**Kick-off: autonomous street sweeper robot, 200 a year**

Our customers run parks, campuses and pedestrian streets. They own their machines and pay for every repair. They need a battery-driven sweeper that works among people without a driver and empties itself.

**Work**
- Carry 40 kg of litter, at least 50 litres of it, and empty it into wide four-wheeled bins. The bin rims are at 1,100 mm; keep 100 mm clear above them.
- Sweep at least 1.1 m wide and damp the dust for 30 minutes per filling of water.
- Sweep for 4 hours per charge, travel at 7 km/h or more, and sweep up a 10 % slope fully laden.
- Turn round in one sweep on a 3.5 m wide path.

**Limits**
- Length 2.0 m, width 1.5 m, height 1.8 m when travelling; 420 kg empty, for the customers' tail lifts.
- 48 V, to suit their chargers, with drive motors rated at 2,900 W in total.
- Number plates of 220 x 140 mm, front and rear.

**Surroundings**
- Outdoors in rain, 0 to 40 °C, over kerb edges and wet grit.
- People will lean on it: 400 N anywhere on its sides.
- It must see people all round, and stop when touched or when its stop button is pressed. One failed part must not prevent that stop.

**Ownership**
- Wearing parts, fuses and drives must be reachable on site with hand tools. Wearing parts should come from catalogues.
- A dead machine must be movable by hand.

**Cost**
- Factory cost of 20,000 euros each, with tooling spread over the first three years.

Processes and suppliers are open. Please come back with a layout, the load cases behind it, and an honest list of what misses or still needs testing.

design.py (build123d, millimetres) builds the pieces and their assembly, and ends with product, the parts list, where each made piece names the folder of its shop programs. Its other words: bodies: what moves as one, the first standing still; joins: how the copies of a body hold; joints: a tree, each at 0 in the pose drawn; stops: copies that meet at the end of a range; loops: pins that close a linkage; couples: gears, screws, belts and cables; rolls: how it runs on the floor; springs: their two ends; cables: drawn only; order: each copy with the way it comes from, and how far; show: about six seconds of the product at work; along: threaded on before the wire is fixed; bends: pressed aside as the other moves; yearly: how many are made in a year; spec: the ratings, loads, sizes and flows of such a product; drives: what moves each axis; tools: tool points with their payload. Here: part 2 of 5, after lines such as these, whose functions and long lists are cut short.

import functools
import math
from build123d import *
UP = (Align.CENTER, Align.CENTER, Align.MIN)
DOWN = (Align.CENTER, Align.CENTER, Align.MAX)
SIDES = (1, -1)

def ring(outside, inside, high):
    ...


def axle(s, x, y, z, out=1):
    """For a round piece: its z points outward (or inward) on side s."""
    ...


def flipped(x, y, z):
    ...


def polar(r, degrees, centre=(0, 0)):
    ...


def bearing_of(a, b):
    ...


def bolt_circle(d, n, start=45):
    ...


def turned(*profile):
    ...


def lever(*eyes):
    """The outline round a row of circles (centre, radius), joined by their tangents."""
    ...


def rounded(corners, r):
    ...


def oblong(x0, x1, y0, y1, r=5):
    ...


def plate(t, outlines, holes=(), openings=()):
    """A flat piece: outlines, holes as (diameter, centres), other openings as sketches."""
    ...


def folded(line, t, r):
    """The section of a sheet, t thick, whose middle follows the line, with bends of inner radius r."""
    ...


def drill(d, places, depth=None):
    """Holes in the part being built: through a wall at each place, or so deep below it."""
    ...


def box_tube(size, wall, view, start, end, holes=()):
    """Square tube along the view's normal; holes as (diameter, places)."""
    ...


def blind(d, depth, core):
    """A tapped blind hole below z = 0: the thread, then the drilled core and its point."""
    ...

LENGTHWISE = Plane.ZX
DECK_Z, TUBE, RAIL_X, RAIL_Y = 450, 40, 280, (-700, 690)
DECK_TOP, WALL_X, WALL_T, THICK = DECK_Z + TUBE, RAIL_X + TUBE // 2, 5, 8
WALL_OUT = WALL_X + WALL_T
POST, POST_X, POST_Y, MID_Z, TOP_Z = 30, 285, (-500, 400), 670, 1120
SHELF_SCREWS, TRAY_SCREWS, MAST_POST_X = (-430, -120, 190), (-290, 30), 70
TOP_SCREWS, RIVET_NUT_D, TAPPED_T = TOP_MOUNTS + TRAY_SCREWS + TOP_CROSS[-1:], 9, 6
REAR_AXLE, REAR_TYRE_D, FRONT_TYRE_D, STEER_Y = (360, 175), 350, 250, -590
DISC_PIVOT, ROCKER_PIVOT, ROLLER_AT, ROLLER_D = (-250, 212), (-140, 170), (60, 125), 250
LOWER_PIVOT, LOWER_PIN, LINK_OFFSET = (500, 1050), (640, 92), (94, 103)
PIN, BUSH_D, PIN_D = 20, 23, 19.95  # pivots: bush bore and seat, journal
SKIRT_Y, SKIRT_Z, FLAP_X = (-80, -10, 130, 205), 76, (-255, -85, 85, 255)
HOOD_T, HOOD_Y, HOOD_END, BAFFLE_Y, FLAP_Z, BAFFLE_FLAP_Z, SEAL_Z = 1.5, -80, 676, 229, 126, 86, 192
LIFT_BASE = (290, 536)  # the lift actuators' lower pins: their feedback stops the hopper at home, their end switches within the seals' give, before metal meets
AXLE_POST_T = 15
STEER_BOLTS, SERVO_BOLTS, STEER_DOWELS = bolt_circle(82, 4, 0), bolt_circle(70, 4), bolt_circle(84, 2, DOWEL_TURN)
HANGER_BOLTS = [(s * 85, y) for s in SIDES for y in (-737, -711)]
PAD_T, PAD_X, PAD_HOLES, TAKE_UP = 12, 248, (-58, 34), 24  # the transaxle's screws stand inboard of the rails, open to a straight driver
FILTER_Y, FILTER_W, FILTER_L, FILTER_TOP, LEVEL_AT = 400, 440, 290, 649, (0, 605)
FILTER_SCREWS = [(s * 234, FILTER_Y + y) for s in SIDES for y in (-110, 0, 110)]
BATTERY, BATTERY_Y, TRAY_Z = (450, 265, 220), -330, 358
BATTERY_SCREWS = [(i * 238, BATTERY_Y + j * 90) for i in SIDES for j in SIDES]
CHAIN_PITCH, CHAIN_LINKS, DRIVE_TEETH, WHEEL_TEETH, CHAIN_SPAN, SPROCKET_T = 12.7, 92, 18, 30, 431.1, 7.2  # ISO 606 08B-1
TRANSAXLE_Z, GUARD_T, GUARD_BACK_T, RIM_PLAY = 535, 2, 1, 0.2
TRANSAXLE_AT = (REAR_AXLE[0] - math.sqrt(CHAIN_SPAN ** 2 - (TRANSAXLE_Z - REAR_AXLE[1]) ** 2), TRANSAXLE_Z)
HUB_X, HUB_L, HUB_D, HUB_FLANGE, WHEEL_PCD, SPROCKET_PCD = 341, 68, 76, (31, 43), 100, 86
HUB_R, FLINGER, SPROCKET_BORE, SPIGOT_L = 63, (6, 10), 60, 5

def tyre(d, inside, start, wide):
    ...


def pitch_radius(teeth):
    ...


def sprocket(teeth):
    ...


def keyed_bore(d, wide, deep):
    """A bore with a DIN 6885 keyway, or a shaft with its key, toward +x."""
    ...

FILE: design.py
def make_wheel_sprocket():
    with BuildPart() as part:
        add(sprocket(WHEEL_TEETH))
        drill(SPROCKET_BORE, [(0, 0, 0)])
        drill(6.6, [(x, y, 0) for x, y in bolt_circle(SPROCKET_PCD, 4, 0)])
    return part.part


def make_drive_sprocket():
    with BuildPart() as part:
        add(sprocket(DRIVE_TEETH))
        Cylinder(24, 22, align=DOWN)
        extrude(keyed_bore(20, 6, 2.8), amount=-22, mode=Mode.SUBTRACT)
    return part.part


def chain_pins():
    """Pin centres, clockwise from the top of the small sprocket; the large one lies along +x."""
    small, large = pitch_radius(DRIVE_TEETH), pitch_radius(WHEEL_TEETH)
    lean = math.degrees(math.asin((large - small) / CHAIN_SPAN))
    wrap = WHEEL_TEETH * (0.5 + lean / 180)
    run = (CHAIN_LINKS - wrap - DRIVE_TEETH * (0.5 - lean / 180)) / 2
    step = CHAIN_SPAN * math.cos(math.radians(lean)) / run
    pins = []
    for k in range(CHAIN_LINKS):
        if k < run:
            pins.append(polar(k * step, lean, polar(small, 90 + lean)))
        elif k < run + wrap:
            pins.append(polar(large, 90 + lean - (k - run) * 360 / WHEEL_TEETH, (CHAIN_SPAN, 0)))
        elif k < 2 * run + wrap:
            pins.append(polar((k - run - wrap) * step, 180 - lean, polar(large, -90 - lean, (CHAIN_SPAN, 0))))
        else:
            pins.append(polar(small, -90 - lean - (k - 2 * run - wrap) * 360 / DRIVE_TEETH))
    return pins


def band_round(small, large, span, thick):
    """An endless band whose inside lies on two wheels."""
    with BuildSketch() as outline:
        add(lever(((0, 0), small + thick), ((span, 0), large + thick)))
        add(lever(((0, 0), small), ((span, 0), large)), mode=Mode.SUBTRACT)
    return outline.sketch


def make_chain():
    with BuildPart() as chain:
        for z in (-6.5, 3.9):
            extrude(Pos(0, 0, z) * band_round(pitch_radius(DRIVE_TEETH) - 5.9, pitch_radius(WHEEL_TEETH) - 5.9, CHAIN_SPAN, 11.8), amount=2.6)
        with Locations(*chain_pins()):
            Cylinder(4.25, 8)
    return chain.part


CHAIN_TURN = bearing_of(TRANSAXLE_AT, REAR_AXLE)
DRIVE_PHASE = CHAIN_TURN + bearing_of((0, 0), chain_pins()[0])
WHEEL_PHASE = CHAIN_TURN + bearing_of((CHAIN_SPAN, 0), chain_pins()[CHAIN_LINKS // 2 - 5])


MOTOR_AT, MOTOR_END, TERMINAL_BOX = (-125, 10), 262, (135, -195)


def make_transaxle():
    """Two gear trains in one case. It slides forward by TAKE_UP, which is 13.6 on the chains' centres, or 2.3 % of wear."""
    foot = DECK_TOP + PAD_T - TRANSAXLE_Z
    with BuildPart() as case:
        with BuildSketch(Plane.YZ):
            add(lever(((0, 0), 66), (MOTOR_AT, 58)))
        extrude(amount=60, both=True)
        fillet(case.edges().filter_by(Plane.YZ), 10)
        Cylinder(22, 624, rotation=(0, 90, 0))
        for s in SIDES:
            with Locations(axle(s, 60, *MOTOR_AT)):
                Cylinder(56, 150, align=UP)  # motor
                Cylinder(44, MOTOR_END - 60, align=UP)  # brake and encoder
            with Locations((s * TERMINAL_BOX[0], TERMINAL_BOX[1] + 6, MOTOR_AT[1])):
                Box(70, 34, 60)
            with Locations((s * (PAD_X + 10), 0, foot)):
                Box(48, 144, 10, align=UP)
                Box(48, 44, -foot, align=UP)
            with BuildSketch(Plane.XY.offset(foot)):
                with Locations(*[(s * PAD_X, y + TAKE_UP / 2) for y in PAD_HOLES]):
                    SlotCenterToCenter(TAKE_UP, 9, rotation=90)
            extrude(amount=10, mode=Mode.SUBTRACT)
            drill(25.1, [axle(s, 312, 0, 0)], 200)
    return case.part


CASE_X, CASE_DEEP, CASE_R, CASE_POSTS = WALL_OUT + AXLE_POST_T + GUARD_BACK_T, 30, (73, 77), (130, 338)


def case_form(inset=0):
    """z = 0 is the chain case's open edge."""
    with BuildPart() as form:
        extrude(Pos(0, 0, -10) * lever(((0, 0), CASE_R[0] + 0.7 - inset), ((CHAIN_SPAN, 0), CASE_R[1] + 0.7 - inset)), amount=CASE_DEEP + 10 - inset, dir=(0, 0, 1), taper=4)
        fillet(form.edges().group_by(Axis.Z)[-1], 5 - inset)
    return form.solid()


def make_chain_case():
    with BuildPart() as case:
        add(case_form())
        add(case_form(GUARD_T), mode=Mode.SUBTRACT)
        split(bisect_by=Plane.XY.offset(RIM_PLAY), keep=Keep.TOP)
        drill(7, [(along, 0, CASE_DEEP) for along in CASE_POSTS])
        drill(2 * HUB_R + 3, [(CHAIN_SPAN, 0, CASE_DEEP)])
    return case.part


def make_chain_back():
    """Its slot lets the drive sprocket's hub move as the chain is tensioned."""
    outline = lever(((0, 0), CASE_R[0]), ((CHAIN_SPAN, 0), CASE_R[1]))
    slot = lever((polar(TAKE_UP, 180 - CHAIN_TURN), 26), ((0, 0), 26))
    return plate(GUARD_BACK_T, outline, [(46, [(CHAIN_SPAN, 0)]), (6.6, [(along, 0) for along in CASE_POSTS])], [slot])


def spacer(long, stem, deep):
    """A hexagon spacer M6, male below and female above."""
    with BuildPart() as post:
        add(hexagon(13, long))
        Cylinder(3, stem, align=DOWN)
        drill(6, [(0, 0, long)], deep)
    return post.part


def output_shaft(d, inside, shoulder, end_d, end, key):
    """A drive's shaft along z: its journal, then a keyed end with an M8 centre hole."""
    with BuildPart() as shaft:
        with Locations((0, 0, shoulder)):
            Cylinder(d / 2, inside + shoulder, align=DOWN)
        extrude(Pos(0, 0, shoulder) * keyed_bore(end_d - 0.04, key - 0.04, key * 0.4), amount=end - shoulder)
        chamfer(shaft.edges().group_by(Axis.Z)[-1], 0.5)
        if end_d > 16:
            drill(8, [(0, 0, end)], 18)
    return shaft.part


def make_half_shaft():
    return output_shaft(25, 199.9, 7, 20, 28.7, 6)


# ---------------------------------------------------------------- steering but for the wheel
CROWN_Z, CROWN_T, FORK_IN, HEAD_Z, LOW_RACE, HIGH_RACE, TAPER = 262, 10, 100, 286, 314, 403, (30, 62, 17.25, 16, 14)  # bearing 30206
HEAD_TOP, KINGPIN_TOP, STEERING_LOCK = DECK_Z - THICK, 438, 70


def make_fork_crown():
    return plate(CROWN_T, oblong(-66, 66, -48, 48, 8), [(30.2, [(0, 0)])])


def make_fork_leg():
    axle_z = FRONT_TYRE_D / 2
    return plate(THICK, [oblong(-42, 42, CROWN_Z - 30, CROWN_Z, 1), lever(((0, axle_z), 24), ((0, CROWN_Z - 44), 42))], [(16.5, [(0, axle_z)])])


def make_kingpin():
    seat, thread, top = LOW_RACE - TAPER[2], HIGH_RACE + TAPER[2], KINGPIN_TOP
    with BuildPart() as pin:
        add(turned((0, CROWN_Z), (15, CROWN_Z), (15, CROWN_Z + CROWN_T), (22.5, CROWN_Z + CROWN_T), (22.5, seat - 1), (21.5, seat), (15, seat), (15, thread - 2), (13.8, thread - 2), (13.8, thread + 1), (15, thread + 1), (15, top - 1.2), (13.8, top), (0, top)))
        with Locations((0, 0, top)):
            add(turned((0, 0), (7.5, 0), (7, -0.5), (7, -35.5), (6.85, -35.5), (6.85, -36), (0, -40.1)), mode=Mode.SUBTRACT)
        extrude(Pos(0, 0, top) * keyed_bore(14, 5, 2.3), amount=-24, mode=Mode.SUBTRACT)
    return pin.part


def make_steering_head():
    seat = 61.94 / 2  # a press fit for the cups of bearing 30206
    with BuildPart() as head:
        add(turned((31.8, HEAD_Z), (42, HEAD_Z), (42, 385), (50, 400), (50, HEAD_TOP), (31.8, HEAD_TOP), (seat, HEAD_TOP - 0.8), (seat, HIGH_RACE), (28, HIGH_RACE), (28, LOW_RACE), (seat, LOW_RACE), (seat, HEAD_Z + 0.8)))
        with Locations(*[(x, y, HEAD_TOP) for x, y in STEER_BOLTS]):
            add(blind(8, 19, 6.8), mode=Mode.SUBTRACT)
        with Locations(*[(x, y, HEAD_TOP) for x, y in STEER_DOWELS]):
            add(turned((0, 0), (2, 0), (2, -12.5), (1.9, -12.5), (1.9, -13), (0, -14.1)), mode=Mode.SUBTRACT)  # a dowel and a diamond pin put it on the servo's axis
    return head.part


def make_taper_cup():
    return turned((25.2, 0), (31, 0), (31, TAPER[4]), (28.7, TAPER[4]))


def make_taper_cone():
    return turned((15, 1.25), (25.46, 1.25), (28.65, 14), (22, 15), (22, TAPER[2]), (15, TAPER[2]))


def make_kingpin_seal():
    """Its lip is drawn free, 0.3 into the kingpin."""
    return turned((24, 0), (31, 0), (31, 7), (24, 7), (22.2, 3.5))


def make_kingpin_nut():
    with BuildPart() as nut:
        add(turned((15, 0), (19, 0), (22.5, 2), (22.5, 7), (15, 7)))
        with PolarLocations(22.5, 4):
            Box(4, 5, 20, mode=Mode.SUBTRACT)
    return nut.part


def motor_case(square, stages, bore, bolts=(), bolt=0, pilot=0):
    """A flange motor behind z = 0: a square flange and stages as (size, length, square or round)."""
    with BuildPart() as case:
        with BuildSketch():
            RectangleRounded(square, square, 5)
        extrude(amount=-10)
        z = -10
        for size, long, round_ in stages:
            with BuildSketch(Plane.XY.offset(z)):
                if round_:
                    Circle(size / 2)
                else:
                    Rectangle(size, size)
                    chamfer(vertices(), size / 5)
            extrude(amount=-long)
            z -= long
        Cylinder(pilot / 2, 3, align=UP)
        drill(bore + 0.1, [(0, 0, 3)], 63)
        drill(bolt, [(x, y, 0) for x, y in bolts], 10)
    return case.part


def make_steering_servo():
    return motor_case(62, [(56, 72, True), (58, 90, True), (50, 26, True)], 17, SERVO_BOLTS, 5.5, 50)


def make_steering_shaft():
    return output_shaft(17, 59.9, 6, 14, 35, 5)


def make_front_rim():
    return turned((21, -45), (32, -45), (34, -10), (76, -10), (80, -42), (85, -42), (85, 42), (80, 42), (76, 10), (34, 10), (32, 45), (21, 45), (21, 44.1), (16.05, 44.1), (16.05, 30), (13.05, 30), (13.05, -30), (16.05, -30), (16.05, -44.1), (21, -44.1))


def make_front_tyre():
    return tyre(FRONT_TYRE_D, 170, -42.5, 85)


def make_wheel_sleeve():
    half = FORK_IN / 2
    return turned((8.1, -half), (16, -half), (16, -30.1), (13, -30.1), (13, 30.1), (16, 30.1), (16, half), (8.1, half))


# ---------------------------------------------------------------- bumper
BUMPER_Y, BUMPER_Z, BUMPER_R, BUMPER_HALF, BAR, HANGER_X, BEAM_Y = -856, 195, 2600, 11.3, 20, 65, -790  # the half is in degrees
CLAMP_BOLTS = [(s * 55, y) for s in SIDES for y in (BEAM_Y, BUMPER_Y + 0.6)]


def bumper_sweep(outline):
    with BuildPart() as part:
        with BuildSketch(Plane.XZ.rotated((0, 0, -90 - BUMPER_HALF))):
            with Locations((BUMPER_R, 0)):
                add(outline)
        revolve(axis=Axis.Z, revolution_arc=2 * BUMPER_HALF)
    return part.part


def make_bumper_bar():
    with BuildPart() as bar:
        add(bumper_sweep(oblong(-10, 10, -10, 10, 3) - oblong(-8, 8, -8, 8, 1)).moved(Pos(0, BUMPER_R, 0)))
        drill(6.6, [(x, y - BUMPER_Y, BAR / 2) for x, y in CLAMP_BOLTS if y != BEAM_Y], BAR)
    return bar.part


def make_contact_edge():
    with BuildPart() as edge:
        add(bumper_sweep(lever(((19, 0), 9)) + oblong(10, 19, -9, 9, 0.5)).moved(Pos(0, BUMPER_R, 0)))
    return edge.part


def make_hanger_arm():
    top, low = HEAD_TOP - THICK, BUMPER_Z - BAR / 2
    return plate(THICK, rounded([(-746, top), (-746, 236), (BEAM_Y + 26, low + BAR - 1), (BEAM_Y + BAR / 2, low + BAR - 1), (BEAM_Y + BAR / 2, low + 1), (-738, low + 1), (-716, 230), (-700, top)], 1))


def make_hanger_plate():
    return plate(THICK, oblong(-100, 100, -749, -695), [(9, HANGER_BOLTS)])


def make_hanger_beam():
    return box_tube(BAR, 2, Plane.YZ, -80, 80, [(6.6, [(x, 0, s * BAR / 2) for x, y in CLAMP_BOLTS if y == BEAM_Y for s in SIDES])])


def make_bumper_clamp():
    return plate(4, oblong(-80, 80, BUMPER_Y - 10, BEAM_Y + 10, 6), [(6.6, CLAMP_BOLTS)])


# ---------------------------------------------------------------- pivots: polymer bushes on 20 mm journals, under screwed caps
CAP_T, END_DEPTH, FLANGE_T, STUD_SPIGOT, FRAME_PLAY, SEAT_L = 5, 18, 1.5, 20, 0.6, 17  # the play is at each end, between walls that are welded on gauge bars
BUSH_PLAY, BUSH_PRESS = 0.04, 0.1


def bush(long):
    """Drawn free. Pressed into its reamed hole, its bore closes as far as its outside, to 20 E10; its flange lies between shoulders."""
    bore, seat = (PIN + BUSH_PLAY + BUSH_PRESS) / 2, (BUSH_D + BUSH_PRESS) / 2
    return turned((bore, FLANGE_T - 0.5), (bore + 0.5, FLANGE_T), (15, FLANGE_T), (15, 0), (seat, 0), (seat, FLANGE_T - long + 1.2), (seat - 0.5, FLANGE_T - long), (bore, FLANGE_T - long))


def make_short_bush():
    return bush(6.5)


def make_link_bush():
    return bush(11.5)


def make_long_bush():
    return bush(16.5)


def make_cap():
    return turned((4.5, 0), (16, 0), (16, CAP_T - 1), (15, CAP_T), (9, CAP_T), (4.5, CAP_T - 4.5))


END_ROOM = 0.6  # a shaft with flats ends under its lever's face, so that the cap clamps the lever even in the thinnest plate


def shaft(d, half, flats=0, land=0):
    """A cross shaft along z, tapped M8 at both ends; two flats at each end drive its levers."""
    with BuildPart() as part:
        Cylinder(d / 2, 2 * half)
        chamfer(part.edges().filter_by(GeomType.CIRCLE), 0.8)
        with Locations((0, 0, half), flipped(0, 0, -half)):
            add(blind(8, END_DEPTH, 6.8), mode=Mode.SUBTRACT)
            if flats:
                with Locations(*[(0, s * (flats + d) / 2, 0) for s in SIDES]):
                    Box(d, d, land, align=DOWN, mode=Mode.SUBTRACT)
    return part.part


def flatted(d, flats, centre=(0, 0)):
    with BuildSketch() as outline:
        with Locations(centre):
            Circle(d / 2 + 0.1)
            Rectangle(2 * d, flats + 0.2, mode=Mode.INTERSECT)
    return outline.sketch


def stud(spigot, body, journal):
    """Welded in a plate whose outer face is z = 0."""
    end = body + journal
    with BuildPart() as part:
        add(turned((0, -spigot), (STUD_SPIGOT / 2, -spigot), (STUD_SPIGOT / 2, 0), (16, 0), (16, body), (PIN_D / 2, body), (PIN_D / 2, end - 0.8), (PIN_D / 2 - 0.8, end), (0, end)))
        with Locations((0, 0, end)):
            add(blind(8, END_DEPTH, 6.8), mode=Mode.SUBTRACT)
    return part.part


def pivot_tube(half):
    """Its seats are reamed after welding."""
    r = BUSH_D / 2
    return turned((r + 0.5, -half), (15, -half), (15, half), (r + 0.5, half), (r, half - 0.5), (r, half - SEAT_L), (11, half - SEAT_L), (11, SEAT_L - half), (r, SEAT_L - half), (r, 0.5 - half))


# ---------------------------------------------------------------- disc brushes; z = 0 and y = 0 at the lift's pivot
DISC_TILT, DISC_LIFT, YIELD_RANGE, WEAR = 3, 18, 30, 6  # both lifts go lower by WEAR degrees as the bristles wear
LIFT = Location((0, *DISC_PIVOT), (DISC_TILT, 0, 0))
YIELD_AT, DISC_AT, ARM_END, DISC_D, DISC_PLATE_D = (185, -330), (385, -245), -472, 520, 290
REACH = (DISC_AT[0] - YIELD_AT[0], DISC_AT[1] - YIELD_AT[1])
BOSS_HALF, YIELD_Z, DISC_Z, BRISTLE_Z = 24, -37, -64, -185.8
REST_PIN = (26, -70)  # both stop pins bear on the lift arm's outer flank, away from the steered wheel
END_PIN = polar(math.hypot(*REST_PIN), -bearing_of((0, 0), REST_PIN) - YIELD_RANGE)
TAIL_POST, ARM_POST, SPRING_Z, NOZZLE_Y = (130, -35), -425, 34, -455
DISC_BOLTS, BRUSH_BOLTS = bolt_circle(94, 4), bolt_circle(76, 3, 60)
# Discs and roller rest on the road by their own weight, about 45 N a disc and 60 N on the roller. Each actuator's pin stands in the middle of a slot,
# so the discs follow the ground 25 up and down, the roller 12; to lift a brush the pin first runs to the slot's upper end
# The disc actuator's inner end switch stops the brush plates under the front apron
LIFT_EAR, LIFT_TOP, DISC_FLOAT, ROLLER_FLOAT = (-288, 58), (-580, 604), 14, 7
TUBE_HALF, YIELD_JOURNAL = WALL_X - FLANGE_T - FRAME_PLAY, 2 * (BOSS_HALF + FLANGE_T) + 0.2


def make_lift_tube():
    return pivot_tube(TUBE_HALF)


def make_lift_axle():
    return shaft(PIN_D, WALL_OUT - 0.2)


def make_lift_arm():
    holes = [(30.2, [axle(s, 20, 0, 0) for s in SIDES]), (30.2, [(0, YIELD_AT[1], s * 20) for s in SIDES]), (8.2, [(0, ARM_POST, 20)]), (RIVET_NUT_D, [(0, NOZZLE_Y, 20)])]
    return box_tube(TUBE, 3, LENGTHWISE, ARM_END, 28, holes)


def make_yield_boss():
    """Reamed after welding."""
    r, high = BUSH_D / 2, 2 * BOSS_HALF
    return turned((r + 0.5, 0), (15, 0), (15, high), (r + 0.5, high), (r, high - 0.5), (r, 0.5))


def make_yield_stud():
    body = -YIELD_Z - THICK - BOSS_HALF - FLANGE_T
    return stud(THICK, body, YIELD_JOURNAL)


def make_yield_arm():
    outline = [lever(((0, 0), 30), (REACH, 56)), lever(((0, 0), 30), (TAIL_POST, 14), (REACH, 30)), lever(((0, 0), 30), (REST_PIN, 16)), rounded([(0, 0), TAIL_POST, REACH], 1)]
    about = [(REACH[0] + x, REACH[1] + y) for x, y in DISC_BOLTS]
    return plate(THICK, outline, [(STUD_SPIGOT + 0.2, [(0, 0)]), (50.2, [REACH]), (6.6, about), (12, [REST_PIN, END_PIN]), (8.2, [TAIL_POST])])


def make_stop_pin():
    with BuildPart() as pin:
        Cylinder(6, 35, align=UP)
    return pin.part


def spring_post(high, long):
    return turned((0, -long), (3.2, -long), (4, 0.8 - long), (4, 0), (7, 0), (7, high - 2), (POST_GROOVE / 2, high - 2), (POST_GROOVE / 2, high + 2), (7, high + 2), (7, high + 5), (6, high + 6), (0, high + 6))


def make_arm_post():
    return spring_post(SPRING_Z - TUBE / 2, 5)


def make_tail_post():
    return spring_post(SPRING_Z - YIELD_Z - THICK, THICK)


SPRING_D, SPRING_WIRE, POST_GROOVE = 24, 3, 8
SPRING_L = round(math.dist((0, ARM_POST - YIELD_AT[1]), TAIL_POST) + POST_GROOVE + SPRING_WIRE + 0.2, 1)


def make_yield_spring():
    """A tension spring; its eyes lie in the posts' grooves."""
    r = (SPRING_D - SPRING_WIRE) / 2
    with BuildPart() as spring:
        add(Pos(0, 0, 2 * r - 2) * ring(SPRING_D, SPRING_D - 2 * SPRING_WIRE, SPRING_L - 4 * r + 4))
        with Locations((0, 0, r + 0.05), (0, 0, SPRING_L - r - 0.05)):
            Torus(r, SPRING_WIRE / 2 - 0.05, rotation=(90, 0, 0))
        with Locations((0, 0, 2 * r), (0, 0, SPRING_L - 2 * r)):
            Box(4, 2 * r, 3.6)
        Box(2 * SPRING_D, 2 * SPRING_D, SPRING_L, align=UP, mode=Mode.INTERSECT)  # the length counts from the middle of the wire
    return spring.part


def float_slot(eye, way, run, r):
    return lever((polar(-run, way, eye), r), (polar(run, way, eye), r))


def make_lift_ear():
    (y, z), way = LIFT_EAR, bearing_of(LIFT_EYE, LIFT_TOP) - DISC_TILT
    outline = [rounded([(y - 20, 20), (y + 22, 20), (y + 13, 32), (y - 9, 32)], 1), lever(((y + 2, 32), 11), (polar(DISC_FLOAT, way, LIFT_EAR), 12))]
    return plate(THICK, outline, [], [float_slot(LIFT_EAR, way, DISC_FLOAT, 5.1)])


def make_lift_gallows():
    y, z = LIFT_TOP
    return plate(THICK, [oblong(-516, -484, DECK_TOP + 3, z + 28, 2), lever((LIFT_TOP, 11), ((-505, z + 12), 16))], [(10.2, [LIFT_TOP])])


def make_disc_motor():
    return motor_case(80, [(80, 42, False), (74, 92, True), (60, 14, True)], 25, DISC_BOLTS, 6, 50)


def make_disc_shaft():
    return output_shaft(25, 59.9, 11, 20, YIELD_Z + THICK - DISC_Z - 0.3, 6)


HUB_HIGH = YIELD_Z + THICK - 11 - DISC_Z
HUB_KEYWAY = 6.1  # slides on the gear unit's DIN 6885 key 6 x 6, also when anodised


def make_disc_hub():
    """The key drives it; the cap and its locked screw only keep it on the shaft."""
    with BuildPart() as hub:
        add(turned((10, 0), (48, 0), (48, 10), (20, 10), (20, HUB_HIGH - 1), (19, HUB_HIGH), (10, HUB_HIGH)))
        extrude(keyed_bore(20, HUB_KEYWAY, 2.8), amount=HUB_HIGH, mode=Mode.SUBTRACT)
        drill(8, [(x, y, 10) for x, y in BRUSH_BOLTS], 10)
    return hub.part


def make_brush_plate():
    r = DISC_PLATE_D / 2
    with BuildPart() as part:
        add(turned((20, 0), (r - 12, 0), (r, -8), (r, -20), (60, -20), (56, -8), (20, -8)))
        drill(9, [(x, y, -4) for x, y in BRUSH_BOLTS])
    return part.part


def make_disc_bristles():
    r, tip, low = DISC_PLATE_D / 2, DISC_D / 2, BRISTLE_Z - DISC_Z
    with BuildPart() as gap:  # between two tufts
        with BuildSketch(Plane.XZ):
            Polygon((r - 2, -22), (r + 30, -22), (tip + 30, low - 1), (tip - 40, low - 1), align=None)
        extrude(amount=1.5, both=True)
    with BuildPart() as part:
        add(turned((r - 40, -20), (r, -20), (tip, low + 8), (tip, low), (tip - 75, low)))
        with PolarLocations(0, 36):
            add(gap.part, mode=Mode.SUBTRACT)
    return part.part


NOZZLE_TURN, NOZZLE_DIP = 23, 52  # forward of straight out, and down: the fan of water meets the road just ahead of the disc


def make_nozzle():
    with BuildPart() as nozzle:
        add(turned((0, -14), (3, -14), (3, 0), (8, 0), (8, 8), (13, 10), (13, 34), (8, 36), (5, 38), (5, 52), (0, 52)))
        with Locations(Location((0, 0, 22), (0, 90, 0))):
            Cylinder(6, 28, align=UP)
        with Locations(Location((28, 0, 22), (0, 90 + NOZZLE_DIP, 0))):
            Sphere(8)
            Cylinder(6.5, 20, align=UP)
            Cylinder(1, 20, align=UP, mode=Mode.SUBTRACT)
        drill(5, [(0, 0, 52)], 32)
    return nozzle.part


# ---------------------------------------------------------------- roller brush
ROCKER_X, ROCKER_T, ROCKER_BOSS, ROLLER_LIFT, ROLLER_HALF, ROCKER_FLATS = 342, 10, 26, 17, 285, 16
BELT_SPAN, BELT_X, MOTOR_TEETH, ROLLER_TEETH = 258.6, 373, 18, 90  # HTD 5M, 800 long
BELT_RISE, GUARD_POSTS, GUARD_POST_L = 139, (80, 160), 35
GUARD_DEEP = GUARD_POST_L + GUARD_T
ROLLER_MOTOR_AT = polar(BELT_SPAN, BELT_RISE, ROLLER_AT)
ROCKER_TURN = bearing_of(ROLLER_AT, ROCKER_PIVOT)
ROLLER_BOLTS = bolt_circle(90, 4)
# The slot gives the last 2.6 degrees down; at the actuator's outer end switch the roller hangs with its bearings clear of the skirts' strips
ROCKER_EAR, ROLLER_TOP = (-25, 211), (-30, 409)
UCFL204, UCFL205 = (113, 60, 90, 12, 12, 25.5, 20, 28.2, 33.3), (130, 68, 99, 16, 14, 27, 25, 33.7, 35.8)  # length, width, bolts, holes, flange, hub, bore, ring, height
ROLLER_UNIT_BOLTS = [polar(s * UCFL204[2] / 2, ROCKER_TURN, ROLLER_AT) for s in SIDES]
KEY_X, ROLLER_END, DOG_X = 366, 384, 275


def rocker(outlines, holes, openings=()):
    """A set screw from below takes up the play on the shaft's flats, so that the roller hangs level."""
    arm, (y, z) = lever((ROCKER_PIVOT, ROCKER_BOSS), (ROLLER_AT, 34), (ROLLER_UNIT_BOLTS[1], 16)), ROCKER_PIVOT
    with BuildPart() as part:
        add(plate(ROCKER_T, [arm, *outlines], [(26, [ROLLER_AT]), (10, ROLLER_UNIT_BOLTS), *holes], [flatted(PIN, ROCKER_FLATS, ROCKER_PIVOT), *openings]))
        drill(5, [Location((y, z, ROCKER_T / 2), (-90, 0, 0))], ROCKER_BOSS + 4)
    return part.part


def make_left_rocker():
    y, z = ROLLER_MOTOR_AT
    slots = [lever(*[(polar(k, BELT_RISE, (y + a, z + b)), 3.6) for k in (-2, 2)]) for a, b in ROLLER_BOLTS]  # they tension the belt
    outlines = [oblong(y - 46, y + 46, z - 46, z + 46, 10), lever((ROCKER_PIVOT, ROCKER_BOSS), ((y, z - 20), 36)), lever((ROLLER_MOTOR_AT, 14), (ROLLER_AT, 14))]
    return rocker(outlines, [(58, [ROLLER_MOTOR_AT]), (6, [polar(BELT_SPAN - along, BELT_RISE, ROLLER_AT) for along in GUARD_POSTS])], slots)


def make_right_rocker():
    way = bearing_of(ROCKER_EAR, ROLLER_TOP)
    return rocker([lever(((-35, 155), 20), (polar(ROLLER_FLOAT, way, ROCKER_EAR), 13))], [], [float_slot(ROCKER_EAR, way, ROLLER_FLOAT, 5.1)])


def make_rocker_shaft():
    return shaft(PIN_D, ROCKER_X + ROCKER_T - END_ROOM, ROCKER_FLATS, ROCKER_T - END_ROOM)


def make_rocker_spacer():
    return ring(27, 21, ROCKER_X - WALL_OUT - FLANGE_T - FRAME_PLAY)


def make_roller_shaft():
    with BuildPart() as part:
        with Locations((0, 0, -ROCKER_X)):
            Cylinder(10, ROCKER_X + ROLLER_END, align=UP)
        chamfer(part.edges().filter_by(GeomType.CIRCLE), 1)
        with BuildSketch(Plane.YZ.offset(6.5)):
            with Locations((0, KEY_X)):
                SlotOverall(22, 6, rotation=90)  # for a key DIN 6885 A 6 x 6 x 22
        extrude(amount=5, mode=Mode.SUBTRACT)
        with Locations(*[Location((0, 0, s * DOG_X), (0, 90, 0)) for s in SIDES]):
            Cylinder(3.3, 30, mode=Mode.SUBTRACT)
    return part.part


def make_roller_key():
    with BuildPart() as key:
        with BuildSketch(Plane.YZ.offset(6.5)):
            SlotOverall(22, 6, rotation=90)
        extrude(amount=6)
    return key.part


# The bristles come as eight strips. With the right skirt off, each is turned to the bottom, unscrewed and drawn out sideways under rocker and apron.
STRIPS, CORE_R, CORE_HALF, STRIP_ROOT, STRIP_SCREW, STRIP_TAB = 8, 55, ROLLER_HALF - 23, 46, 40, 2


def dovetail(play=0):
    return (STRIP_ROOT - play, -9 - play), (CORE_R + 1, -6 - play), (CORE_R + 1, 6 + play), (STRIP_ROOT - play, 9 + play)


def make_roller_core():
    h, end = ROLLER_HALF, CORE_HALF
    with BuildPart() as core:
        add(turned((10.1, -h), (17, -h), (17, -end), (CORE_R, -end), (CORE_R, end), (62, end), (62, h - 20), (17, h - 20), (17, h), (10.1, h),
                   (10.1, end - 20), (41, end - 20), (41, 20 - end), (10.1, 20 - end)))
        with BuildSketch():
            with PolarLocations(0, STRIPS):
                Polygon(*dovetail(0.2), align=None)
        extrude(amount=end, both=True, mode=Mode.SUBTRACT)
        drill(5, [flipped(x, y, -end) for x, y in bolt_circle(2 * STRIP_SCREW, STRIPS, 0)], 13)
        with Locations(*[Location((0, 0, s * DOG_X), (0, 90, 0)) for s in SIDES]):
            Cylinder(3.3, 40, mode=Mode.SUBTRACT)
            with Locations((0, 0, 25), (0, 0, -25)):
                Box(19, 20, 20, mode=Mode.SUBTRACT)
    return core.part


def make_roller_bristles():
    with BuildPart() as part:
        with BuildSketch(Plane.XY.offset(-CORE_HALF)):
            Polygon(*dovetail(), align=None)
            Polygon((CORE_R + 1, -6), (ROLLER_D / 2, -14), (ROLLER_D / 2, 14), (CORE_R + 1, 6), align=None)
            Circle(ROLLER_D / 2, mode=Mode.INTERSECT)
        extrude(amount=2 * CORE_HALF - 0.5)
        add(Pos(0, 0, -CORE_HALF - STRIP_TAB) * plate(STRIP_TAB, oblong(STRIP_SCREW - 5, CORE_R, -8, 8, 2), [(5.5, [(STRIP_SCREW, 0)])]))
    return part.part


def flange_unit(size):
    long, wide, bolts, hole, flange, hub, bore, rim, high = size
    with BuildPart() as housing:
        extrude(lever(((-bolts / 2, 0), (long - bolts) / 2), ((0, 0), wide / 2), ((bolts / 2, 0), (long - bolts) / 2)), amount=flange)
        Cone(wide / 2 - 1, wide * 0.45, hub, align=UP)
        drill(rim + 0.1, [(0, 0, hub)], hub)
        drill(rim + 6.1, [(0, 0, 6.5), (0, 0, hub + 4.5)], 6.5)
        drill(hole, [(s * bolts / 2, 0, flange) for s in SIDES], flange)
    return housing.part


def flange_unit_ring(size):
    long, wide, bolts, hole, flange, hub, bore, rim, high = size
    r = rim / 2
    with BuildPart() as inner:
        add(turned((bore / 2, 2), (r + 3, 2), (r + 3, 6.4), (r, 6.4), (r, hub - 1.9), (r + 3, hub - 1.9), (r + 3, hub), (r, hub), (r, high), (bore / 2, high)))
        drill(5, [grub_at(size, r)], r)
    return inner.part


def grub_at(size, r):
    """The set screw that locks a flange unit's ring on its shaft."""
    return Location((0, r, size[-1] - 4), (-90, 0, 0))


def make_roller_bearing():
    return flange_unit(UCFL204)


def make_roller_bearing_ring():
    return flange_unit_ring(UCFL204)


def pulley_radius(teeth):
    return teeth * 5 / (2 * math.pi) - 0.57


def pulley(teeth, hub, bore, key):
    """z = 0 is the belt's middle; the hub, with a set screw over the key, points to -z."""
    r = pulley_radius(teeth)
    with BuildPart() as part:
        with BuildSketch():
            Circle(r)
            with PolarLocations(r - 0.6, teeth):
                Circle(1.5, mode=Mode.SUBTRACT)
        extrude(amount=8.5, both=True)
        with Locations((0, 0, -9.25), (0, 0, 9.25)):
            Cylinder(r + 2.5, 1.5)
        with Locations((0, 0, -10)):
            Cylinder(hub / 2, 9, align=DOWN)
        extrude(keyed_bore(bore, key, key * 0.47), amount=20, both=True, mode=Mode.SUBTRACT)
        drill(5, [Location((hub / 2, 0, -14.5), (0, 90, 0))], hub / 2)
    return part.part


def make_motor_pulley():
    return pulley(MOTOR_TEETH, 32, 14, 5)


def make_roller_pulley():
    return pulley(ROLLER_TEETH, 44, 20, 6)


def make_belt():
    with BuildPart() as belt:
        extrude(band_round(pulley_radius(MOTOR_TEETH), pulley_radius(ROLLER_TEETH), BELT_SPAN, 1.7), amount=7.5, both=True)
    return belt.part


def guard_form(inset=0):
    """z = 0 is the guard's open edge."""
    with BuildPart() as form:
        extrude(Pos(0, 0, -10) * lever(((0, 0), 30 - inset), ((BELT_SPAN, 0), 84 - inset)), amount=GUARD_DEEP + 10 - inset, dir=(0, 0, 1), taper=4)
        fillet(form.edges().group_by(Axis.Z)[-1], 6 - inset)
    return form.solid()


def make_belt_guard():
    with BuildPart() as guard:
        add(guard_form())
        add(guard_form(GUARD_T), mode=Mode.SUBTRACT)
        split(bisect_by=Plane.XY.offset(RIM_PLAY), keep=Keep.TOP)
        drill(7, [(along, 0, GUARD_DEEP) for along in GUARD_POSTS])
    return guard.part


def make_guard_back():
    """Closes the guard toward the rocker; the motor's flange closes its small end."""
    outline = lever(((GUARD_POSTS[0], 0), 46), ((BELT_SPAN, 0), 83)) - oblong(0, 62, -80, 80)
    bolts = [polar(s * UCFL204[2] / 2, ROCKER_TURN - BELT_RISE, (BELT_SPAN, 0)) for s in SIDES]
    return plate(GUARD_BACK_T, outline, [(48, [(BELT_SPAN, 0)]), (13, bolts), (6.6, [(along, 0) for along in GUARD_POSTS])])


def make_guard_post():
    return spacer(GUARD_POST_L, THICK, 15)


def make_roller_motor():
    return motor_case(80, [(80, 120, False), (70, 20, True)], 17, ROLLER_BOLTS, 6, 50)


def make_roller_motor_shaft():
    return output_shaft(17, 59.9, 6, 14, 41, 5)


def make_lug_shelf():
    return plate(THICK, oblong(0, 60, -28, 28, 2))


def make_roller_lug():
    y, z = ROLLER_TOP
    return plate(ROCKER_T, [oblong(y - 20, y + 20, HEAD_TOP - 12, HEAD_TOP, 1), lever((ROLLER_TOP, 13), ((y, HEAD_TOP - 13), 12))], [(10.2, [ROLLER_TOP])])


RUBBER_T, STRIP_W, CLAMP_T, FLOOR_GAP = 4, 20, 3, 6


def skirt(start, end, low, z, holes):
    return plate(RUBBER_T, oblong(start, end, low, z + STRIP_W / 2, 3), [(5.5, [(at, z) for at in holes])])


def clamp_strip(start, end, holes):
    return plate(CLAMP_T, oblong(start, end, -STRIP_W / 2, STRIP_W / 2, 3), [(5.5, [(at, 0) for at in holes])])

def make_front_flap():
    """It reaches almost to the road and turns the throw upward; litter parts its fingers on the way in."""
    slits = [oblong(x - 1, x + 1, FLOOR_GAP - 5, 76, 0.9) for x in range(-250, 251, 50)]
    return plate(RUBBER_T, oblong(-295, 295, FLOOR_GAP, FLAP_Z + STRIP_W / 2, 3), [(5.5, [(at, FLAP_Z) for at in FLAP_X])], slits)


CURTAIN_T = 2


def make_shaft_curtain():
    """Closes the side plate's slot; the roller's shaft parts its slit as it rises."""
    y, z = ROLLER_AT
    return plate(CURTAIN_T, oblong(y - 36, y + 40, z - 33, z + 98, 4), [(22, [ROLLER_AT])], [lever(((y + 3, z - 24), 1.5), ((y + 3, z + 77), 1.5))])


def make_rear_skirt():
    return skirt(-295, 295, FLOOR_GAP, BAFFLE_FLAP_Z, FLAP_X)


def make_side_skirt():
    return skirt(-95, 222, FLOOR_GAP, SKIRT_Z, SKIRT_Y)


def make_flap_strip():
    return clamp_strip(-290, 290, FLAP_X)


def make_skirt_strip():
    return clamp_strip(-95, 222, SKIRT_Y)


# ---------------------------------------------------------------- hopper: drawn from the lower pin
HOPPER_LIFT, BUCKET_TIP = 100, 90
LINK_T, UPPER_LINK_X, LOWER_LINK_X, CHEEK_X, CHEEK_T, BUCKET_X, BUCKET_T, STUD_PAD_T = 10, 352, 370, 293, 6, 290, 3, 5
CHEEK_OUT, BUCKET_HALF = CHEEK_X + CHEEK_T, CHEEK_X - FLANGE_T - FRAME_PLAY
LINK_L, LINK_TURN, SYNC_FLATS = math.dist(LOWER_PIVOT, LOWER_PIN), bearing_of(LOWER_PIVOT, LOWER_PIN), 20
LINK_EAR, TIP_X = polar(155, -5), 326
TIP_PIVOT, TIP_BASE, TIP_EYE, BACK_Y = (66, 335), (116, 224), (-114, 112), 137
BACK, BACK_T = [(-12, 7), (22, 7), (BACK_Y - 1, 121), (BACK_Y - 1, 285), (80, 351)], 2
BUCKET_EDGE = ((-385, 120), (48, 322))  # the top of its sides
HOPPER = Pos(0, *LOWER_PIN)
END_PLAY, EYE_PIN, EYE_SPIGOT = 0.3, 27, 16
STUD_SHOULDER, JOURNAL = FLANGE_T + END_PLAY, LINK_T + FLANGE_T + END_PLAY + 0.2


def from_pin(point):
    return LOWER_PIN[0] + point[0], LOWER_PIN[1] + point[1]


def make_lower_link():
    outline = [lever(((0, 0), 30), ((625, 125), 29), ((828, 105), 26), ((LINK_L, 0), 22)), lever(((130, 26), 22), (LINK_EAR, 15))]
    return plate(LINK_T, outline, [(BUSH_D, [(LINK_L, 0)]), (12.2, [LINK_EAR])], [flatted(25, SYNC_FLATS)])


def make_upper_link():
    return plate(LINK_T, lever(((0, 0), 22), ((545, 32), 22), ((885, 35), 22), ((LINK_L, 0), 22)), [(BUSH_D, [(0, 0), (LINK_L, 0)])])


def make_sync_shaft():
    return shaft(25, LOWER_LINK_X + LINK_T - END_ROOM, SYNC_FLATS, LINK_T - END_ROOM)


def make_sync_bearing():
    return flange_unit(UCFL205)


def make_sync_bearing_ring():
    return flange_unit_ring(UCFL205)


def make_pivot_stud():
    return stud(THICK, UPPER_LINK_X - STUD_SHOULDER - WALL_X - THICK, JOURNAL)


def make_upper_stud():
    return stud(CHEEK_T, UPPER_LINK_X - STUD_SHOULDER - CHEEK_OUT, JOURNAL)


def make_lower_stud():
    return stud(CHEEK_T, LOWER_LINK_X - STUD_SHOULDER - CHEEK_OUT, JOURNAL)


def make_actuator_bracket():
    return box_tube(TUBE, 3, Plane.XY, 0, 84)


def make_actuator_lug():
    y, z = LIFT_BASE
    return plate(LINK_T, [oblong(y - 15, y + 15, DECK_TOP, z - 20, 1), lever(((y, DECK_TOP + 16), 15), (LIFT_BASE, 14))], [(12.2, [LIFT_BASE])])


def make_cheek():
    outline = rounded([(-26, 8), (-12, -24), (14, -22), (140, 108), (140, 290), (78, 356), (50, 350), (20, 200)], 12)
    return plate(CHEEK_T, outline, [(STUD_SPIGOT + 0.2, [(0, 0), LINK_OFFSET]), (PIN + 0.3, [TIP_PIVOT]), (EYE_SPIGOT + 0.2, [TIP_BASE])])


def make_hopper_back():
    with BuildPart() as back:
        with BuildSketch(Plane.YZ):
            add(folded(BACK, BACK_T, 3))
        extrude(amount=CHEEK_X, both=True)
    return back.part


def make_bucket_side():
    outline = [rounded([(-368, 11), (14.7, 11), (128, 124.3), (128, 282), (80, 338.6), *BUCKET_EDGE[::-1]], 3), lever((TIP_PIVOT, 19))]
    return plate(BUCKET_T, outline, [(30.2, [TIP_PIVOT]), (EYE_SPIGOT + 0.2, [TIP_EYE])])


def make_stud_pad():
    """Spreads the stud's moment over the bucket's side."""
    return ring(90, EYE_SPIGOT + 0.2, STUD_PAD_T)


def make_bucket_floor():
    with BuildPart() as floor:
        with BuildSketch(Plane.YZ):
            add(folded([(10, 12), (-366, 12), (-382.5, 118)], 1.5, 2))
        extrude(amount=BUCKET_X - BUCKET_T, both=True)
    return floor.part


def make_bucket_tube():
    return pivot_tube(BUCKET_HALF)


def make_tip_axle():
    return shaft(PIN_D, CHEEK_OUT - 0.2)


def eye_stud(spigot, face):
    """Carries a tip actuator's eye; the groove takes a DIN 6799 10 clip."""
    seat = TIP_X - 11.2 - face
    return turned((0, -spigot), (EYE_SPIGOT / 2, -spigot), (EYE_SPIGOT / 2, 0), (12, 0), (12, seat), (6, seat), (6, seat + 22.4), (5, seat + 22.4), (5, seat + 23.65), (6, seat + 23.65),
                  (6, seat + EYE_PIN - 0.6), (5.4, seat + EYE_PIN), (0, seat + EYE_PIN))


def make_cheek_stud():
    return eye_stud(CHEEK_T, CHEEK_OUT)


def make_bucket_stud():
    return eye_stud(BUCKET_T + STUD_PAD_T, BUCKET_X + STUD_PAD_T)


# Foam closes the hopper all round. Each seal is drawn free, and is squeezed by about 30 % when the hopper is home
SEAL_T = 20


def make_hopper_seal():
    """Under the baffle's lip, for the bucket's front."""
    return plate(SEAL_T, oblong(-WALL_X, WALL_X, BAFFLE_Y + HOOD_T / 2, BAFFLE_Y + 40, 2))


def make_side_seal():
    """On a side plate; the top edge of the bucket's side wedges under it."""
    (y0, z0), (y1, z1) = map(from_pin, BUCKET_EDGE)
    edge = lambda y, over: (y, z0 + (y - y0) * (z1 - z0) / (y1 - y0) + over)
    front, end, low = BAFFLE_Y + HOOD_T / 2, HOOD_END - HOOD_T / 2, SEAL_Z + SEAL_T
    return plate(SEAL_T, rounded([(front, low), (y0 + 17, low), edge(end, -8), edge(end, 18), edge(y0 + 12, 18), (y0 + 1, 230), (front, 224)], 1))


def make_hood_seal():
    """Behind the hood's lip, for the bucket's tube."""
    half = BUCKET_X - BUCKET_T - 1
    return plate(SEAL_T, oblong(-half, half, DECK_Z - 32, DECK_Z - 4, 2))


BACK_SEAL_W, BACK_SEAL_T, TUBE_SEAL, FLOOR_SEAL = 12, 10, (15, 7), (20, 4.5)


def inside_back(k, along, out):
    """A point so far along the kth face of the hopper's back, and so far in front of it."""
    way = bearing_of(BACK[k], BACK[k + 1])
    return polar(out + BACK_T / 2, way + 90, polar(along, way, BACK[k]))


def make_back_seal():
    """Up the hopper's back, for the rear edge of a side of the bucket."""
    middle = BACK_SEAL_T / 2
    line = [inside_back(1, 2, middle), (BACK_Y - BACK_T - middle, 123.5), (BACK_Y - BACK_T - middle, 282.8), inside_back(3, 66, middle)]
    with BuildPart() as seal:
        extrude(folded(line, BACK_SEAL_T, 1), amount=BACK_SEAL_W, dir=(0, 0, 1))
    return seal.part


def make_floor_seal():
    with BuildPart() as strip:
        Box(2 * CHEEK_X, *FLOOR_SEAL, align=UP)
    return strip.part


def make_tube_seal():
    with BuildPart() as strip:
        Box(2 * (CHEEK_X - BACK_SEAL_W), *TUBE_SEAL, align=UP)
    return strip.part


# actuators: pin to pin drawn in, stroke, pin, eye, slot, rod, tube, motor, motor offset, motor length, gearbox
LIFT_ACTUATOR = (420, 238, 12, 28, 10.4, 28, 38, 46, 46, 92, 45)  # its outer end switch stops the links 7 under the rear wings
TIP_ACTUATOR = (255, 150, 12, 22, 0, 22, 33, 38, 38, 58, 30)
DISC_ACTUATOR = (255, 150, 10, 22, 8.4, 22, 33, 38, 38, 58, 30)
ROLLER_ACTUATOR = (155, 50, 10, 22, 10.4, 22, 33, 38, 38, 58, 30)


def actuator_housing(size):
    """The rear pin lies along y at the origin, the rod points to +z and the motor lies at -x."""
    closed, stroke, pin, eye, slot, rod, tube, motor, offset_, can, gear = size
    low, top = eye / 2 + 4, closed - 36
    with BuildPart() as housing:
        with BuildSketch(Plane.XY.offset(low)):
            with Locations((-offset_ / 2, 0)):
                SlotCenterToCenter(offset_, motor + 6)
        extrude(amount=gear)
        fillet(housing.edges().filter_by(Plane.XY), 2.5)
        Box(eye, eye, low + 1, align=UP)
        Cylinder(eye / 2, eye, rotation=(90, 0, 0))
        Cylinder(pin / 2 + 0.1, 2 * eye, rotation=(90, 0, 0), mode=Mode.SUBTRACT)
        if slot:
            Box(2 * eye, slot, 2 * low, mode=Mode.SUBTRACT)
        with Locations((0, 0, low + 1)):
            Cylinder(tube / 2, top - low - 1, align=UP)
        with Locations((-offset_, 0, low + 1)):
            Cylinder(motor / 2 - 2, gear + can, align=UP)
        drill(rod + 0.1, [(0, 0, top)], top - low - gear + 2)
    return housing.part


def actuator_rod(size):
    closed, stroke, pin, eye, slot, rod, tube, motor, offset_, can, gear = size
    with BuildPart() as part:
        with Locations((0, 0, closed + rod / 2)):
            Cylinder(rod / 2, closed + rod / 2 - eye / 2 - 4 - gear, align=DOWN)
        chamfer(part.edges().group_by(Axis.Z)[-1], 2)
        with Locations((0, 0, closed)):
            Cylinder(pin / 2 + 0.1, 2 * rod, rotation=(90, 0, 0), mode=Mode.SUBTRACT)
            if slot:
                Box(2 * rod, slot, 88 if pin < 12 else 62, mode=Mode.SUBTRACT)
    return part.part


def hung(x, base, eye, hand=1):
    """An actuator between two pins (y, z); hand picks the side on which its motor lies."""
    way = Vector(0, eye[0] - base[0], eye[1] - base[1]).normalized()
    return Plane((x, *base), x_dir=Vector(hand, 0, 0).cross(way), z_dir=way).location


def run_out(size, base, eye):
    return Pos(0, 0, math.dist(base, eye) - size[0])


def clevis_pin(d, grip, groove, clip):
    return turned((0, 3), (d / 2 + 3, 3), (d / 2 + 3, 0), (d / 2, 0), (d / 2, -grip), (groove / 2, -grip), (groove / 2, -grip - clip - 0.05), (d / 2, -grip - clip - 0.05), (d / 2, -grip - 3.2), (d / 2 - 0.8, -grip - 4), (0, -grip - 4))


def e_clip(groove, outside, t):
    with BuildPart() as clip:
        Cylinder(outside / 2, t, align=UP)
        Cylinder(groove / 2, t, align=UP, mode=Mode.SUBTRACT)
        with Locations((outside / 2, 0, 0)):
            Box(outside, groove * 0.8, t, align=UP, mode=Mode.SUBTRACT)
    return clip.part


LINK_EYE = polar(155, LINK_TURN - 5, LOWER_PIVOT)
LIFT_EYE = tuple((LIFT * Pos(0, *LIFT_EAR)).position)[1:]
LINK_MID, ROCKER_MID = LOWER_LINK_X + LINK_T / 2, ROCKER_X + ROCKER_T / 2

# ---------------------------------------------------------------- air and water
GASKET_T, LID_T, FAN_AT, SHAKER_AT = 5, 5, (-70, FILTER_Y), (0, FILTER_Y + 85)
LID_Z = FILTER_TOP + TAPPED_T + GASKET_T
BOBBIN_H, BOBBINS, SHAKER_LEAD, LEAD_GROMMET = 30, [(s * 170, SHAKER_AT[1]) for s in SIDES], (100, SHAKER_AT[1]), 10
SHAKER_Z = LID_Z - BOBBIN_H
FAN_SCREWS = [polar(128, a, FAN_AT) for a in (0, 120, 240)]
TANK, TANK_Y, TANK_R, TANK_WALL, STRAP_Y, STRAP_X, STRAP_SEAT = (440, 300, 210), -295, 25, 4, (-375, -215), 248, 5
SHELF_T, SHELF_Y = 5, (-468, 222)
SHELF_Z = MID_Z + SHELF_T
TANK_PORTS = [Pos(90, 0, TANK[2]), Location((-65, TANK[1] / 2, 45), (-90, 0, 0)), Pos(165, 20, TANK[2])]  # filler, outlet, overflow
PORT_HOLES = (34, 20, 34)


def make_filter():
    """Its rubber flange is drawn as the lid squeezes it, from 6 to 5."""
    with BuildPart() as part:
        add(plate(GASKET_T, oblong(-246, 246, FILTER_Y - 162, FILTER_Y + 162, 10), [(6.6, FILTER_SCREWS)]))
        with Locations((0, FILTER_Y, 0)):
            Box(424, 274, 150, align=DOWN)
            with Locations((0, 0, GASKET_T)):
                Box(408, 258, BOBBIN_H + TAPPED_T, align=DOWN, mode=Mode.SUBTRACT)
            with Locations((0, 0, -150)):
                with GridLocations(24, 0, 17, 1):
                    Box(12, 258, 110, align=UP, mode=Mode.SUBTRACT)  # pleats
    return part.part


def make_filter_lid():
    return plate(LID_T, oblong(-246, 246, FILTER_Y - 162, FILTER_Y + 162, 10), [(6.6, FILTER_SCREWS), (130, [FAN_AT]), (5, FAN_SCREWS), (5.5, BOBBINS), (LEAD_GROMMET, [SHAKER_LEAD])])


def make_lid_grommet():
    r = LEAD_GROMMET / 2 + 0.5
    return turned((2.6, 2), (r + 2.5, 2), (r + 2.5, 0), (r, 0), (r, -LID_T), (r + 1, -LID_T), (r - 1, -LID_T - 2), (2.6, -LID_T - 2))


def make_shaker_bar():
    """Carries the vibration motor. It hangs from the lid on two rubber bobbins and lies across the pleats, so that these shake and the frame doesn't."""
    return plate(TAPPED_T, oblong(-190, 190, SHAKER_AT[1] - 18, SHAKER_AT[1] + 18), [(5, BOBBINS + ears(SHAKER, SHAKER_AT))])


def make_bobbin():
    return turned((0, -LID_T), (2.5, -LID_T), (2.5, 0), (10, 0), (10, BOBBIN_H), (2.5, BOBBIN_H), (2.5, BOBBIN_H - 8), (0, BOBBIN_H - 8))


def make_fan_housing():
    with BuildPart() as housing:
        with BuildSketch():
            Circle(115)
            with Locations((75, 70)):
                Rectangle(80, 140)
        extrude(amount=92)
        with BuildSketch(Plane.XY.offset(3)):
            Circle(112)
            with Locations((75, 71)):
                Rectangle(74, 142)
        extrude(amount=86, mode=Mode.SUBTRACT)
        feet = [(x - FAN_AT[0], y - FAN_AT[1]) for x, y in FAN_SCREWS]
        add([plate(3, lever(((x * 0.9, y * 0.9), 14), ((x, y), 9)), [(5.5, [(x, y)])]) for x, y in feet])
        with Locations((0, 0, 92)):
            Cylinder(46, 70, align=UP)
        with Locations((75, 138.5, 46)):
            with GridLocations(9.5, 0, 7, 1):
                Box(2, 3, 88)  # the outlet's finger guard
        drill(130, [(0, 0, 0)])
        drill(12.1, [(0, 0, 150)], 62)
        drill(20.1, [(0, 0, 150)], 10)
    return housing.part


def make_fan_impeller():
    with BuildPart() as impeller:
        add(turned((0, 80), (95, 80), (95, 83), (6, 83), (6, 140.1), (10, 140.1), (10, 149.9), (0, 149.9)))
        add(turned((66, 8), (95, 8), (95, 10), (66, 10)))
        with BuildSketch(Plane.XY.offset(10)):
            with PolarLocations(78, 9):
                Rectangle(34, 2, rotation=50)
        extrude(amount=70)
    return impeller.part


def tank_form(inset=0):
    with BuildPart() as form:
        with Locations((0, 0, TANK[2] / 2)):
            Box(*[size - 2 * inset for size in TANK])
        fillet(form.edges(), TANK_R - inset)
        with BuildSketch(Plane.YZ):
            with Locations(*[(y - TANK_Y, TANK[2] - STRAP_SEAT - inset) for y in STRAP_Y]):
                Polygon((-15.5 - inset * 0.4, 0), (15.5 + inset * 0.4, 0), (25.5 + inset * 0.4, 10), (-25.5 - inset * 0.4, 10), align=None)  # the straps' seats
        extrude(amount=TANK[0], both=True, mode=Mode.SUBTRACT)
    return form.solid()


def make_tank():
    with BuildPart() as tank:
        add(tank_form())
        add(tank_form(TANK_WALL), mode=Mode.SUBTRACT)
        for d, port in zip(PORT_HOLES, TANK_PORTS):
            drill(d, [port])
    return tank.part


def make_tank_strap():
    x, z, t = TANK[0] / 2 + 0.75, TANK[2] - STRAP_SEAT + 0.75, 1.5
    with BuildPart() as strap:
        with BuildSketch(Plane.XZ):
            add(folded([(-STRAP_X - 12, t / 2), (-x, t / 2), (-x, z), (x, z), (x, t / 2), (STRAP_X + 12, t / 2)], t, 3))
        extrude(amount=15, both=True)
        drill(5.5, [(s * STRAP_X, 0, 0) for s in SIDES])
    return strap.part


def make_tank_fitting():
    return turned((4, -8), (10, -8), (10, 0), (15, 0), (15, 6), (6, 6), (6, 26), (4, 26))


def make_float_valve():
    """Shuts the filler below the overflow, so that the mains never press on the tank."""
    return turned((4, -60), (16, -60), (16, -8), (17, -8), (17, 0), (22, 0), (22, 6), (6, 6), (6, 26), (4, 26))


OVERFLOW_OUT, OVERFLOW_DOWN = 50, 50


def make_overflow():
    """If the valve sticks, 15 l/min leave through this elbow at under 0.6 m/s. It vents the tank too."""
    with BuildPart() as elbow:
        add(turned((0, -8), (17, -8), (17, 0), (22, 0), (22, 6), (15, 6), (15, OVERFLOW_OUT + 16), (0, OVERFLOW_OUT + 16)))
        with Locations(Location((0, 0, OVERFLOW_OUT), (90, 0, 0))):
            Cylinder(14, OVERFLOW_DOWN, align=UP)
            Cylinder(12, OVERFLOW_DOWN, align=UP, mode=Mode.SUBTRACT)
        drill(25, [(0, 0, OVERFLOW_OUT + 13)], OVERFLOW_OUT + 21)
    return elbow.part


# ---------------------------------------------------------------- electrics; units as length, width, height
TRACTION, DRIVER, CONTACTOR, FUSE = (170, 130, 55), (112, 72, 34), (56, 56, 70), (90, 34, 36)
CONVERTER, PUMP, SAFETY_RELAY, SHAKER = (140, 86, 40), (150, 84, 66), (100, 24, 95), (80, 30, 27)
COMPUTER, SWITCH, RECEIVER = (200, 170, 70), (100, 80, 28), (100, 80, 32)
PRECHARGE = (50, 30, 26)
BOARD_FUSES, BOARD_FUSES_AT = (70, 30, 30), (200, 95)
TRACTION_AT, CONTACTORS_AT, FUSE_AT, PUMP_AT, RELAY_AT, PRECHARGE_AT = (175, -50), ((228, 160), (160, 160)), (200, 55), (-15, -60), (-20, 30), (92, 40)
CONVERTERS_AT, DRIVERS_AT = ((-190, -80), (-190, 15)), [(-228 + 78 * k, 136) for k in range(5)]
COMPUTER_AT, SWITCH_AT, RECEIVER_AT, BOARD_AT = (-128, -225), (-178, -70), (-178, 20), (128, -210)
BOX_Z, BOX_Y, BOX_HALF, BOX_T, GROMMETS = 988, (-330, 70), 262, 3, [(x, 10) for x in (-50, 60, 170)]
TOP_GROMMETS, COVER_Z = [(x, -30) for x in (-60, 40)], TOP_Z + 2 * BOX_T
BOARD_W, BOARD_L, BOARD_T, BOARD_LIFT = 200, 150, 1.6, 12
BOARD_Z = BOX_Z - BOX_T + BOARD_LIFT
BOARD_PLUGS = {name: (26 * k - 78, y) for y, row in ((60, ("supply", "left lift", "right lift", "left tip", "right tip", "disc", "roller")), (-60, ("logic", "bus", "stop", "sensors", "lamps", "pump", "shaker"))) for k, name in enumerate(row)}
SUPPLY_PEGS = [(BOARD_PLUGS["supply"][0] + s * 8, BOARD_PLUGS["supply"][1] - 3.3) for s in SIDES]
BOARD_HOLES = [(x, s * 69) for x in (-94, -39, 39, 94) for s in SIDES]
EAR_T = 3


def ears(size, at, turn=0):
    return [polar(s * (size[0] / 2 + 7), turn, at) for s in SIDES]


def unit(size, fins=0, terminals=0):
    """A cased unit on a foot with two ears; terminals stand on its top."""
    long, wide, high = size
    with BuildPart() as case:
        add(plate(EAR_T, oblong(-long / 2 - 14, long / 2 + 14, -min(wide / 2, 15), min(wide / 2, 15), 3), [(5.5, ears(size, (0, 0)))]))
        Box(long, wide, high, align=UP)
        chamfer(case.edges().group_by(Axis.Z)[-1], 2)
        with Locations((0, 0, high)):
            if fins:
                with GridLocations(long / (fins + 1), 0, fins, 1):
                    Box(long / (fins + 1) / 2, wide * 0.5, 6, align=DOWN, mode=Mode.SUBTRACT)
            if terminals:
                with Locations((0, wide / 2 - 10)):
                    with GridLocations(long * 0.7 / terminals, 0, terminals, 1):
                        Cylinder(5, 8, align=UP)
    return case.part


def make_pump():
    long, wide, high = PUMP
    with BuildPart() as pump:
        add(plate(EAR_T, oblong(-long / 2 - 14, long / 2 + 14, -25, 25), [(5.5, ears(PUMP, (0, 0)))]))
        with Locations((-long / 2 + 25, 0, 0)):
            Box(46, 64, high, align=UP)
            with Locations((0, 0, 45)):
                Cylinder(6, wide, rotation=(90, 0, 0))
        with Locations(Location((20, 0, 30), (0, 90, 0))):
            Cylinder(28, 100)
    return pump.part


def make_battery():
    long, wide, high = BATTERY
    with BuildPart() as pack:
        Box(long, wide, high, align=UP)
        fillet(pack.edges().filter_by(Axis.Z), 8)
        add(plate(EAR_T, oblong(-250, 250, -110, 110), [(6.6, [(x, y - BATTERY_Y) for x, y in BATTERY_SCREWS])]))
        with Locations((0, 0, high - 14)):
            with GridLocations(0, wide, 1, 2):
                Box(long - 30, 2, 2, mode=Mode.SUBTRACT)
        with Locations((170, 90, high), (100, 90, high), (-170, 90, high)):
            Cylinder(11, 16, align=UP)
    return pack.part


SHELF_UNITS = [(TRACTION, TRACTION_AT, 0), (PRECHARGE, PRECHARGE_AT, 0), (FUSE, FUSE_AT, 0), (BOARD_FUSES, BOARD_FUSES_AT, 0), (PUMP, PUMP_AT, 0), (SAFETY_RELAY, RELAY_AT, 0)]
SHELF_UNITS += [(CONVERTER, at, 0) for at in CONVERTERS_AT] + [(DRIVER, at, 90) for at in DRIVERS_AT] + [(CONTACTOR, at, 90) for at in CONTACTORS_AT]
SHELF_EARS = [hole for each in SHELF_UNITS for hole in ears(*each)]
BOX_EARS = [hole for each in ((COMPUTER, COMPUTER_AT), (SWITCH, SWITCH_AT), (RECEIVER, RECEIVER_AT)) for hole in ears(*each)]
STRAP_SCREWS = [(s * STRAP_X, y) for s in SIDES for y in STRAP_Y]
BOARD_POSTS = [(BOARD_AT[0] + x, BOARD_AT[1] + y) for x, y in BOARD_HOLES]


def make_shelf():
    z, (a, b) = MID_Z + SHELF_T / 2, SHELF_Y
    with BuildPart() as shelf:
        with BuildSketch(Plane.YZ):
            add(folded([(a, z + 32), (a, z), (b, z), (b, z + 32)], SHELF_T, 8))
        extrude(amount=WALL_X - 2, both=True)
        drill(6.6, [(s * POST_X, y, z) for s in SIDES for y in SHELF_SCREWS])
        drill(5, [(x, y, z) for x, y in SHELF_EARS + STRAP_SCREWS])
    return shelf.part


def make_electronics_tray():
    x, low, top = BOX_HALF - BOX_T / 2, BOX_Z - BOX_T / 2, TOP_Z + BOX_T / 2
    with BuildPart() as tray:
        with BuildSketch(Plane.XZ.offset(-BOX_Y[1])):
            add(folded([(-WALL_X, top), (-x, top), (-x, low), (x, low), (x, top), (WALL_X, top)], BOX_T, 4))
        extrude(amount=BOX_Y[1] - BOX_Y[0])
        drill(6.6, [(s * POST_X, y, top) for s in SIDES for y in TRAY_SCREWS])
        drill(5.5, [(x, y, low) for x, y in BOX_EARS])
        drill(4.2, [(x, y, low) for x, y in BOARD_POSTS])
        drill(64, [(x, y, low) for x, y in GROMMETS])
    return tray.part
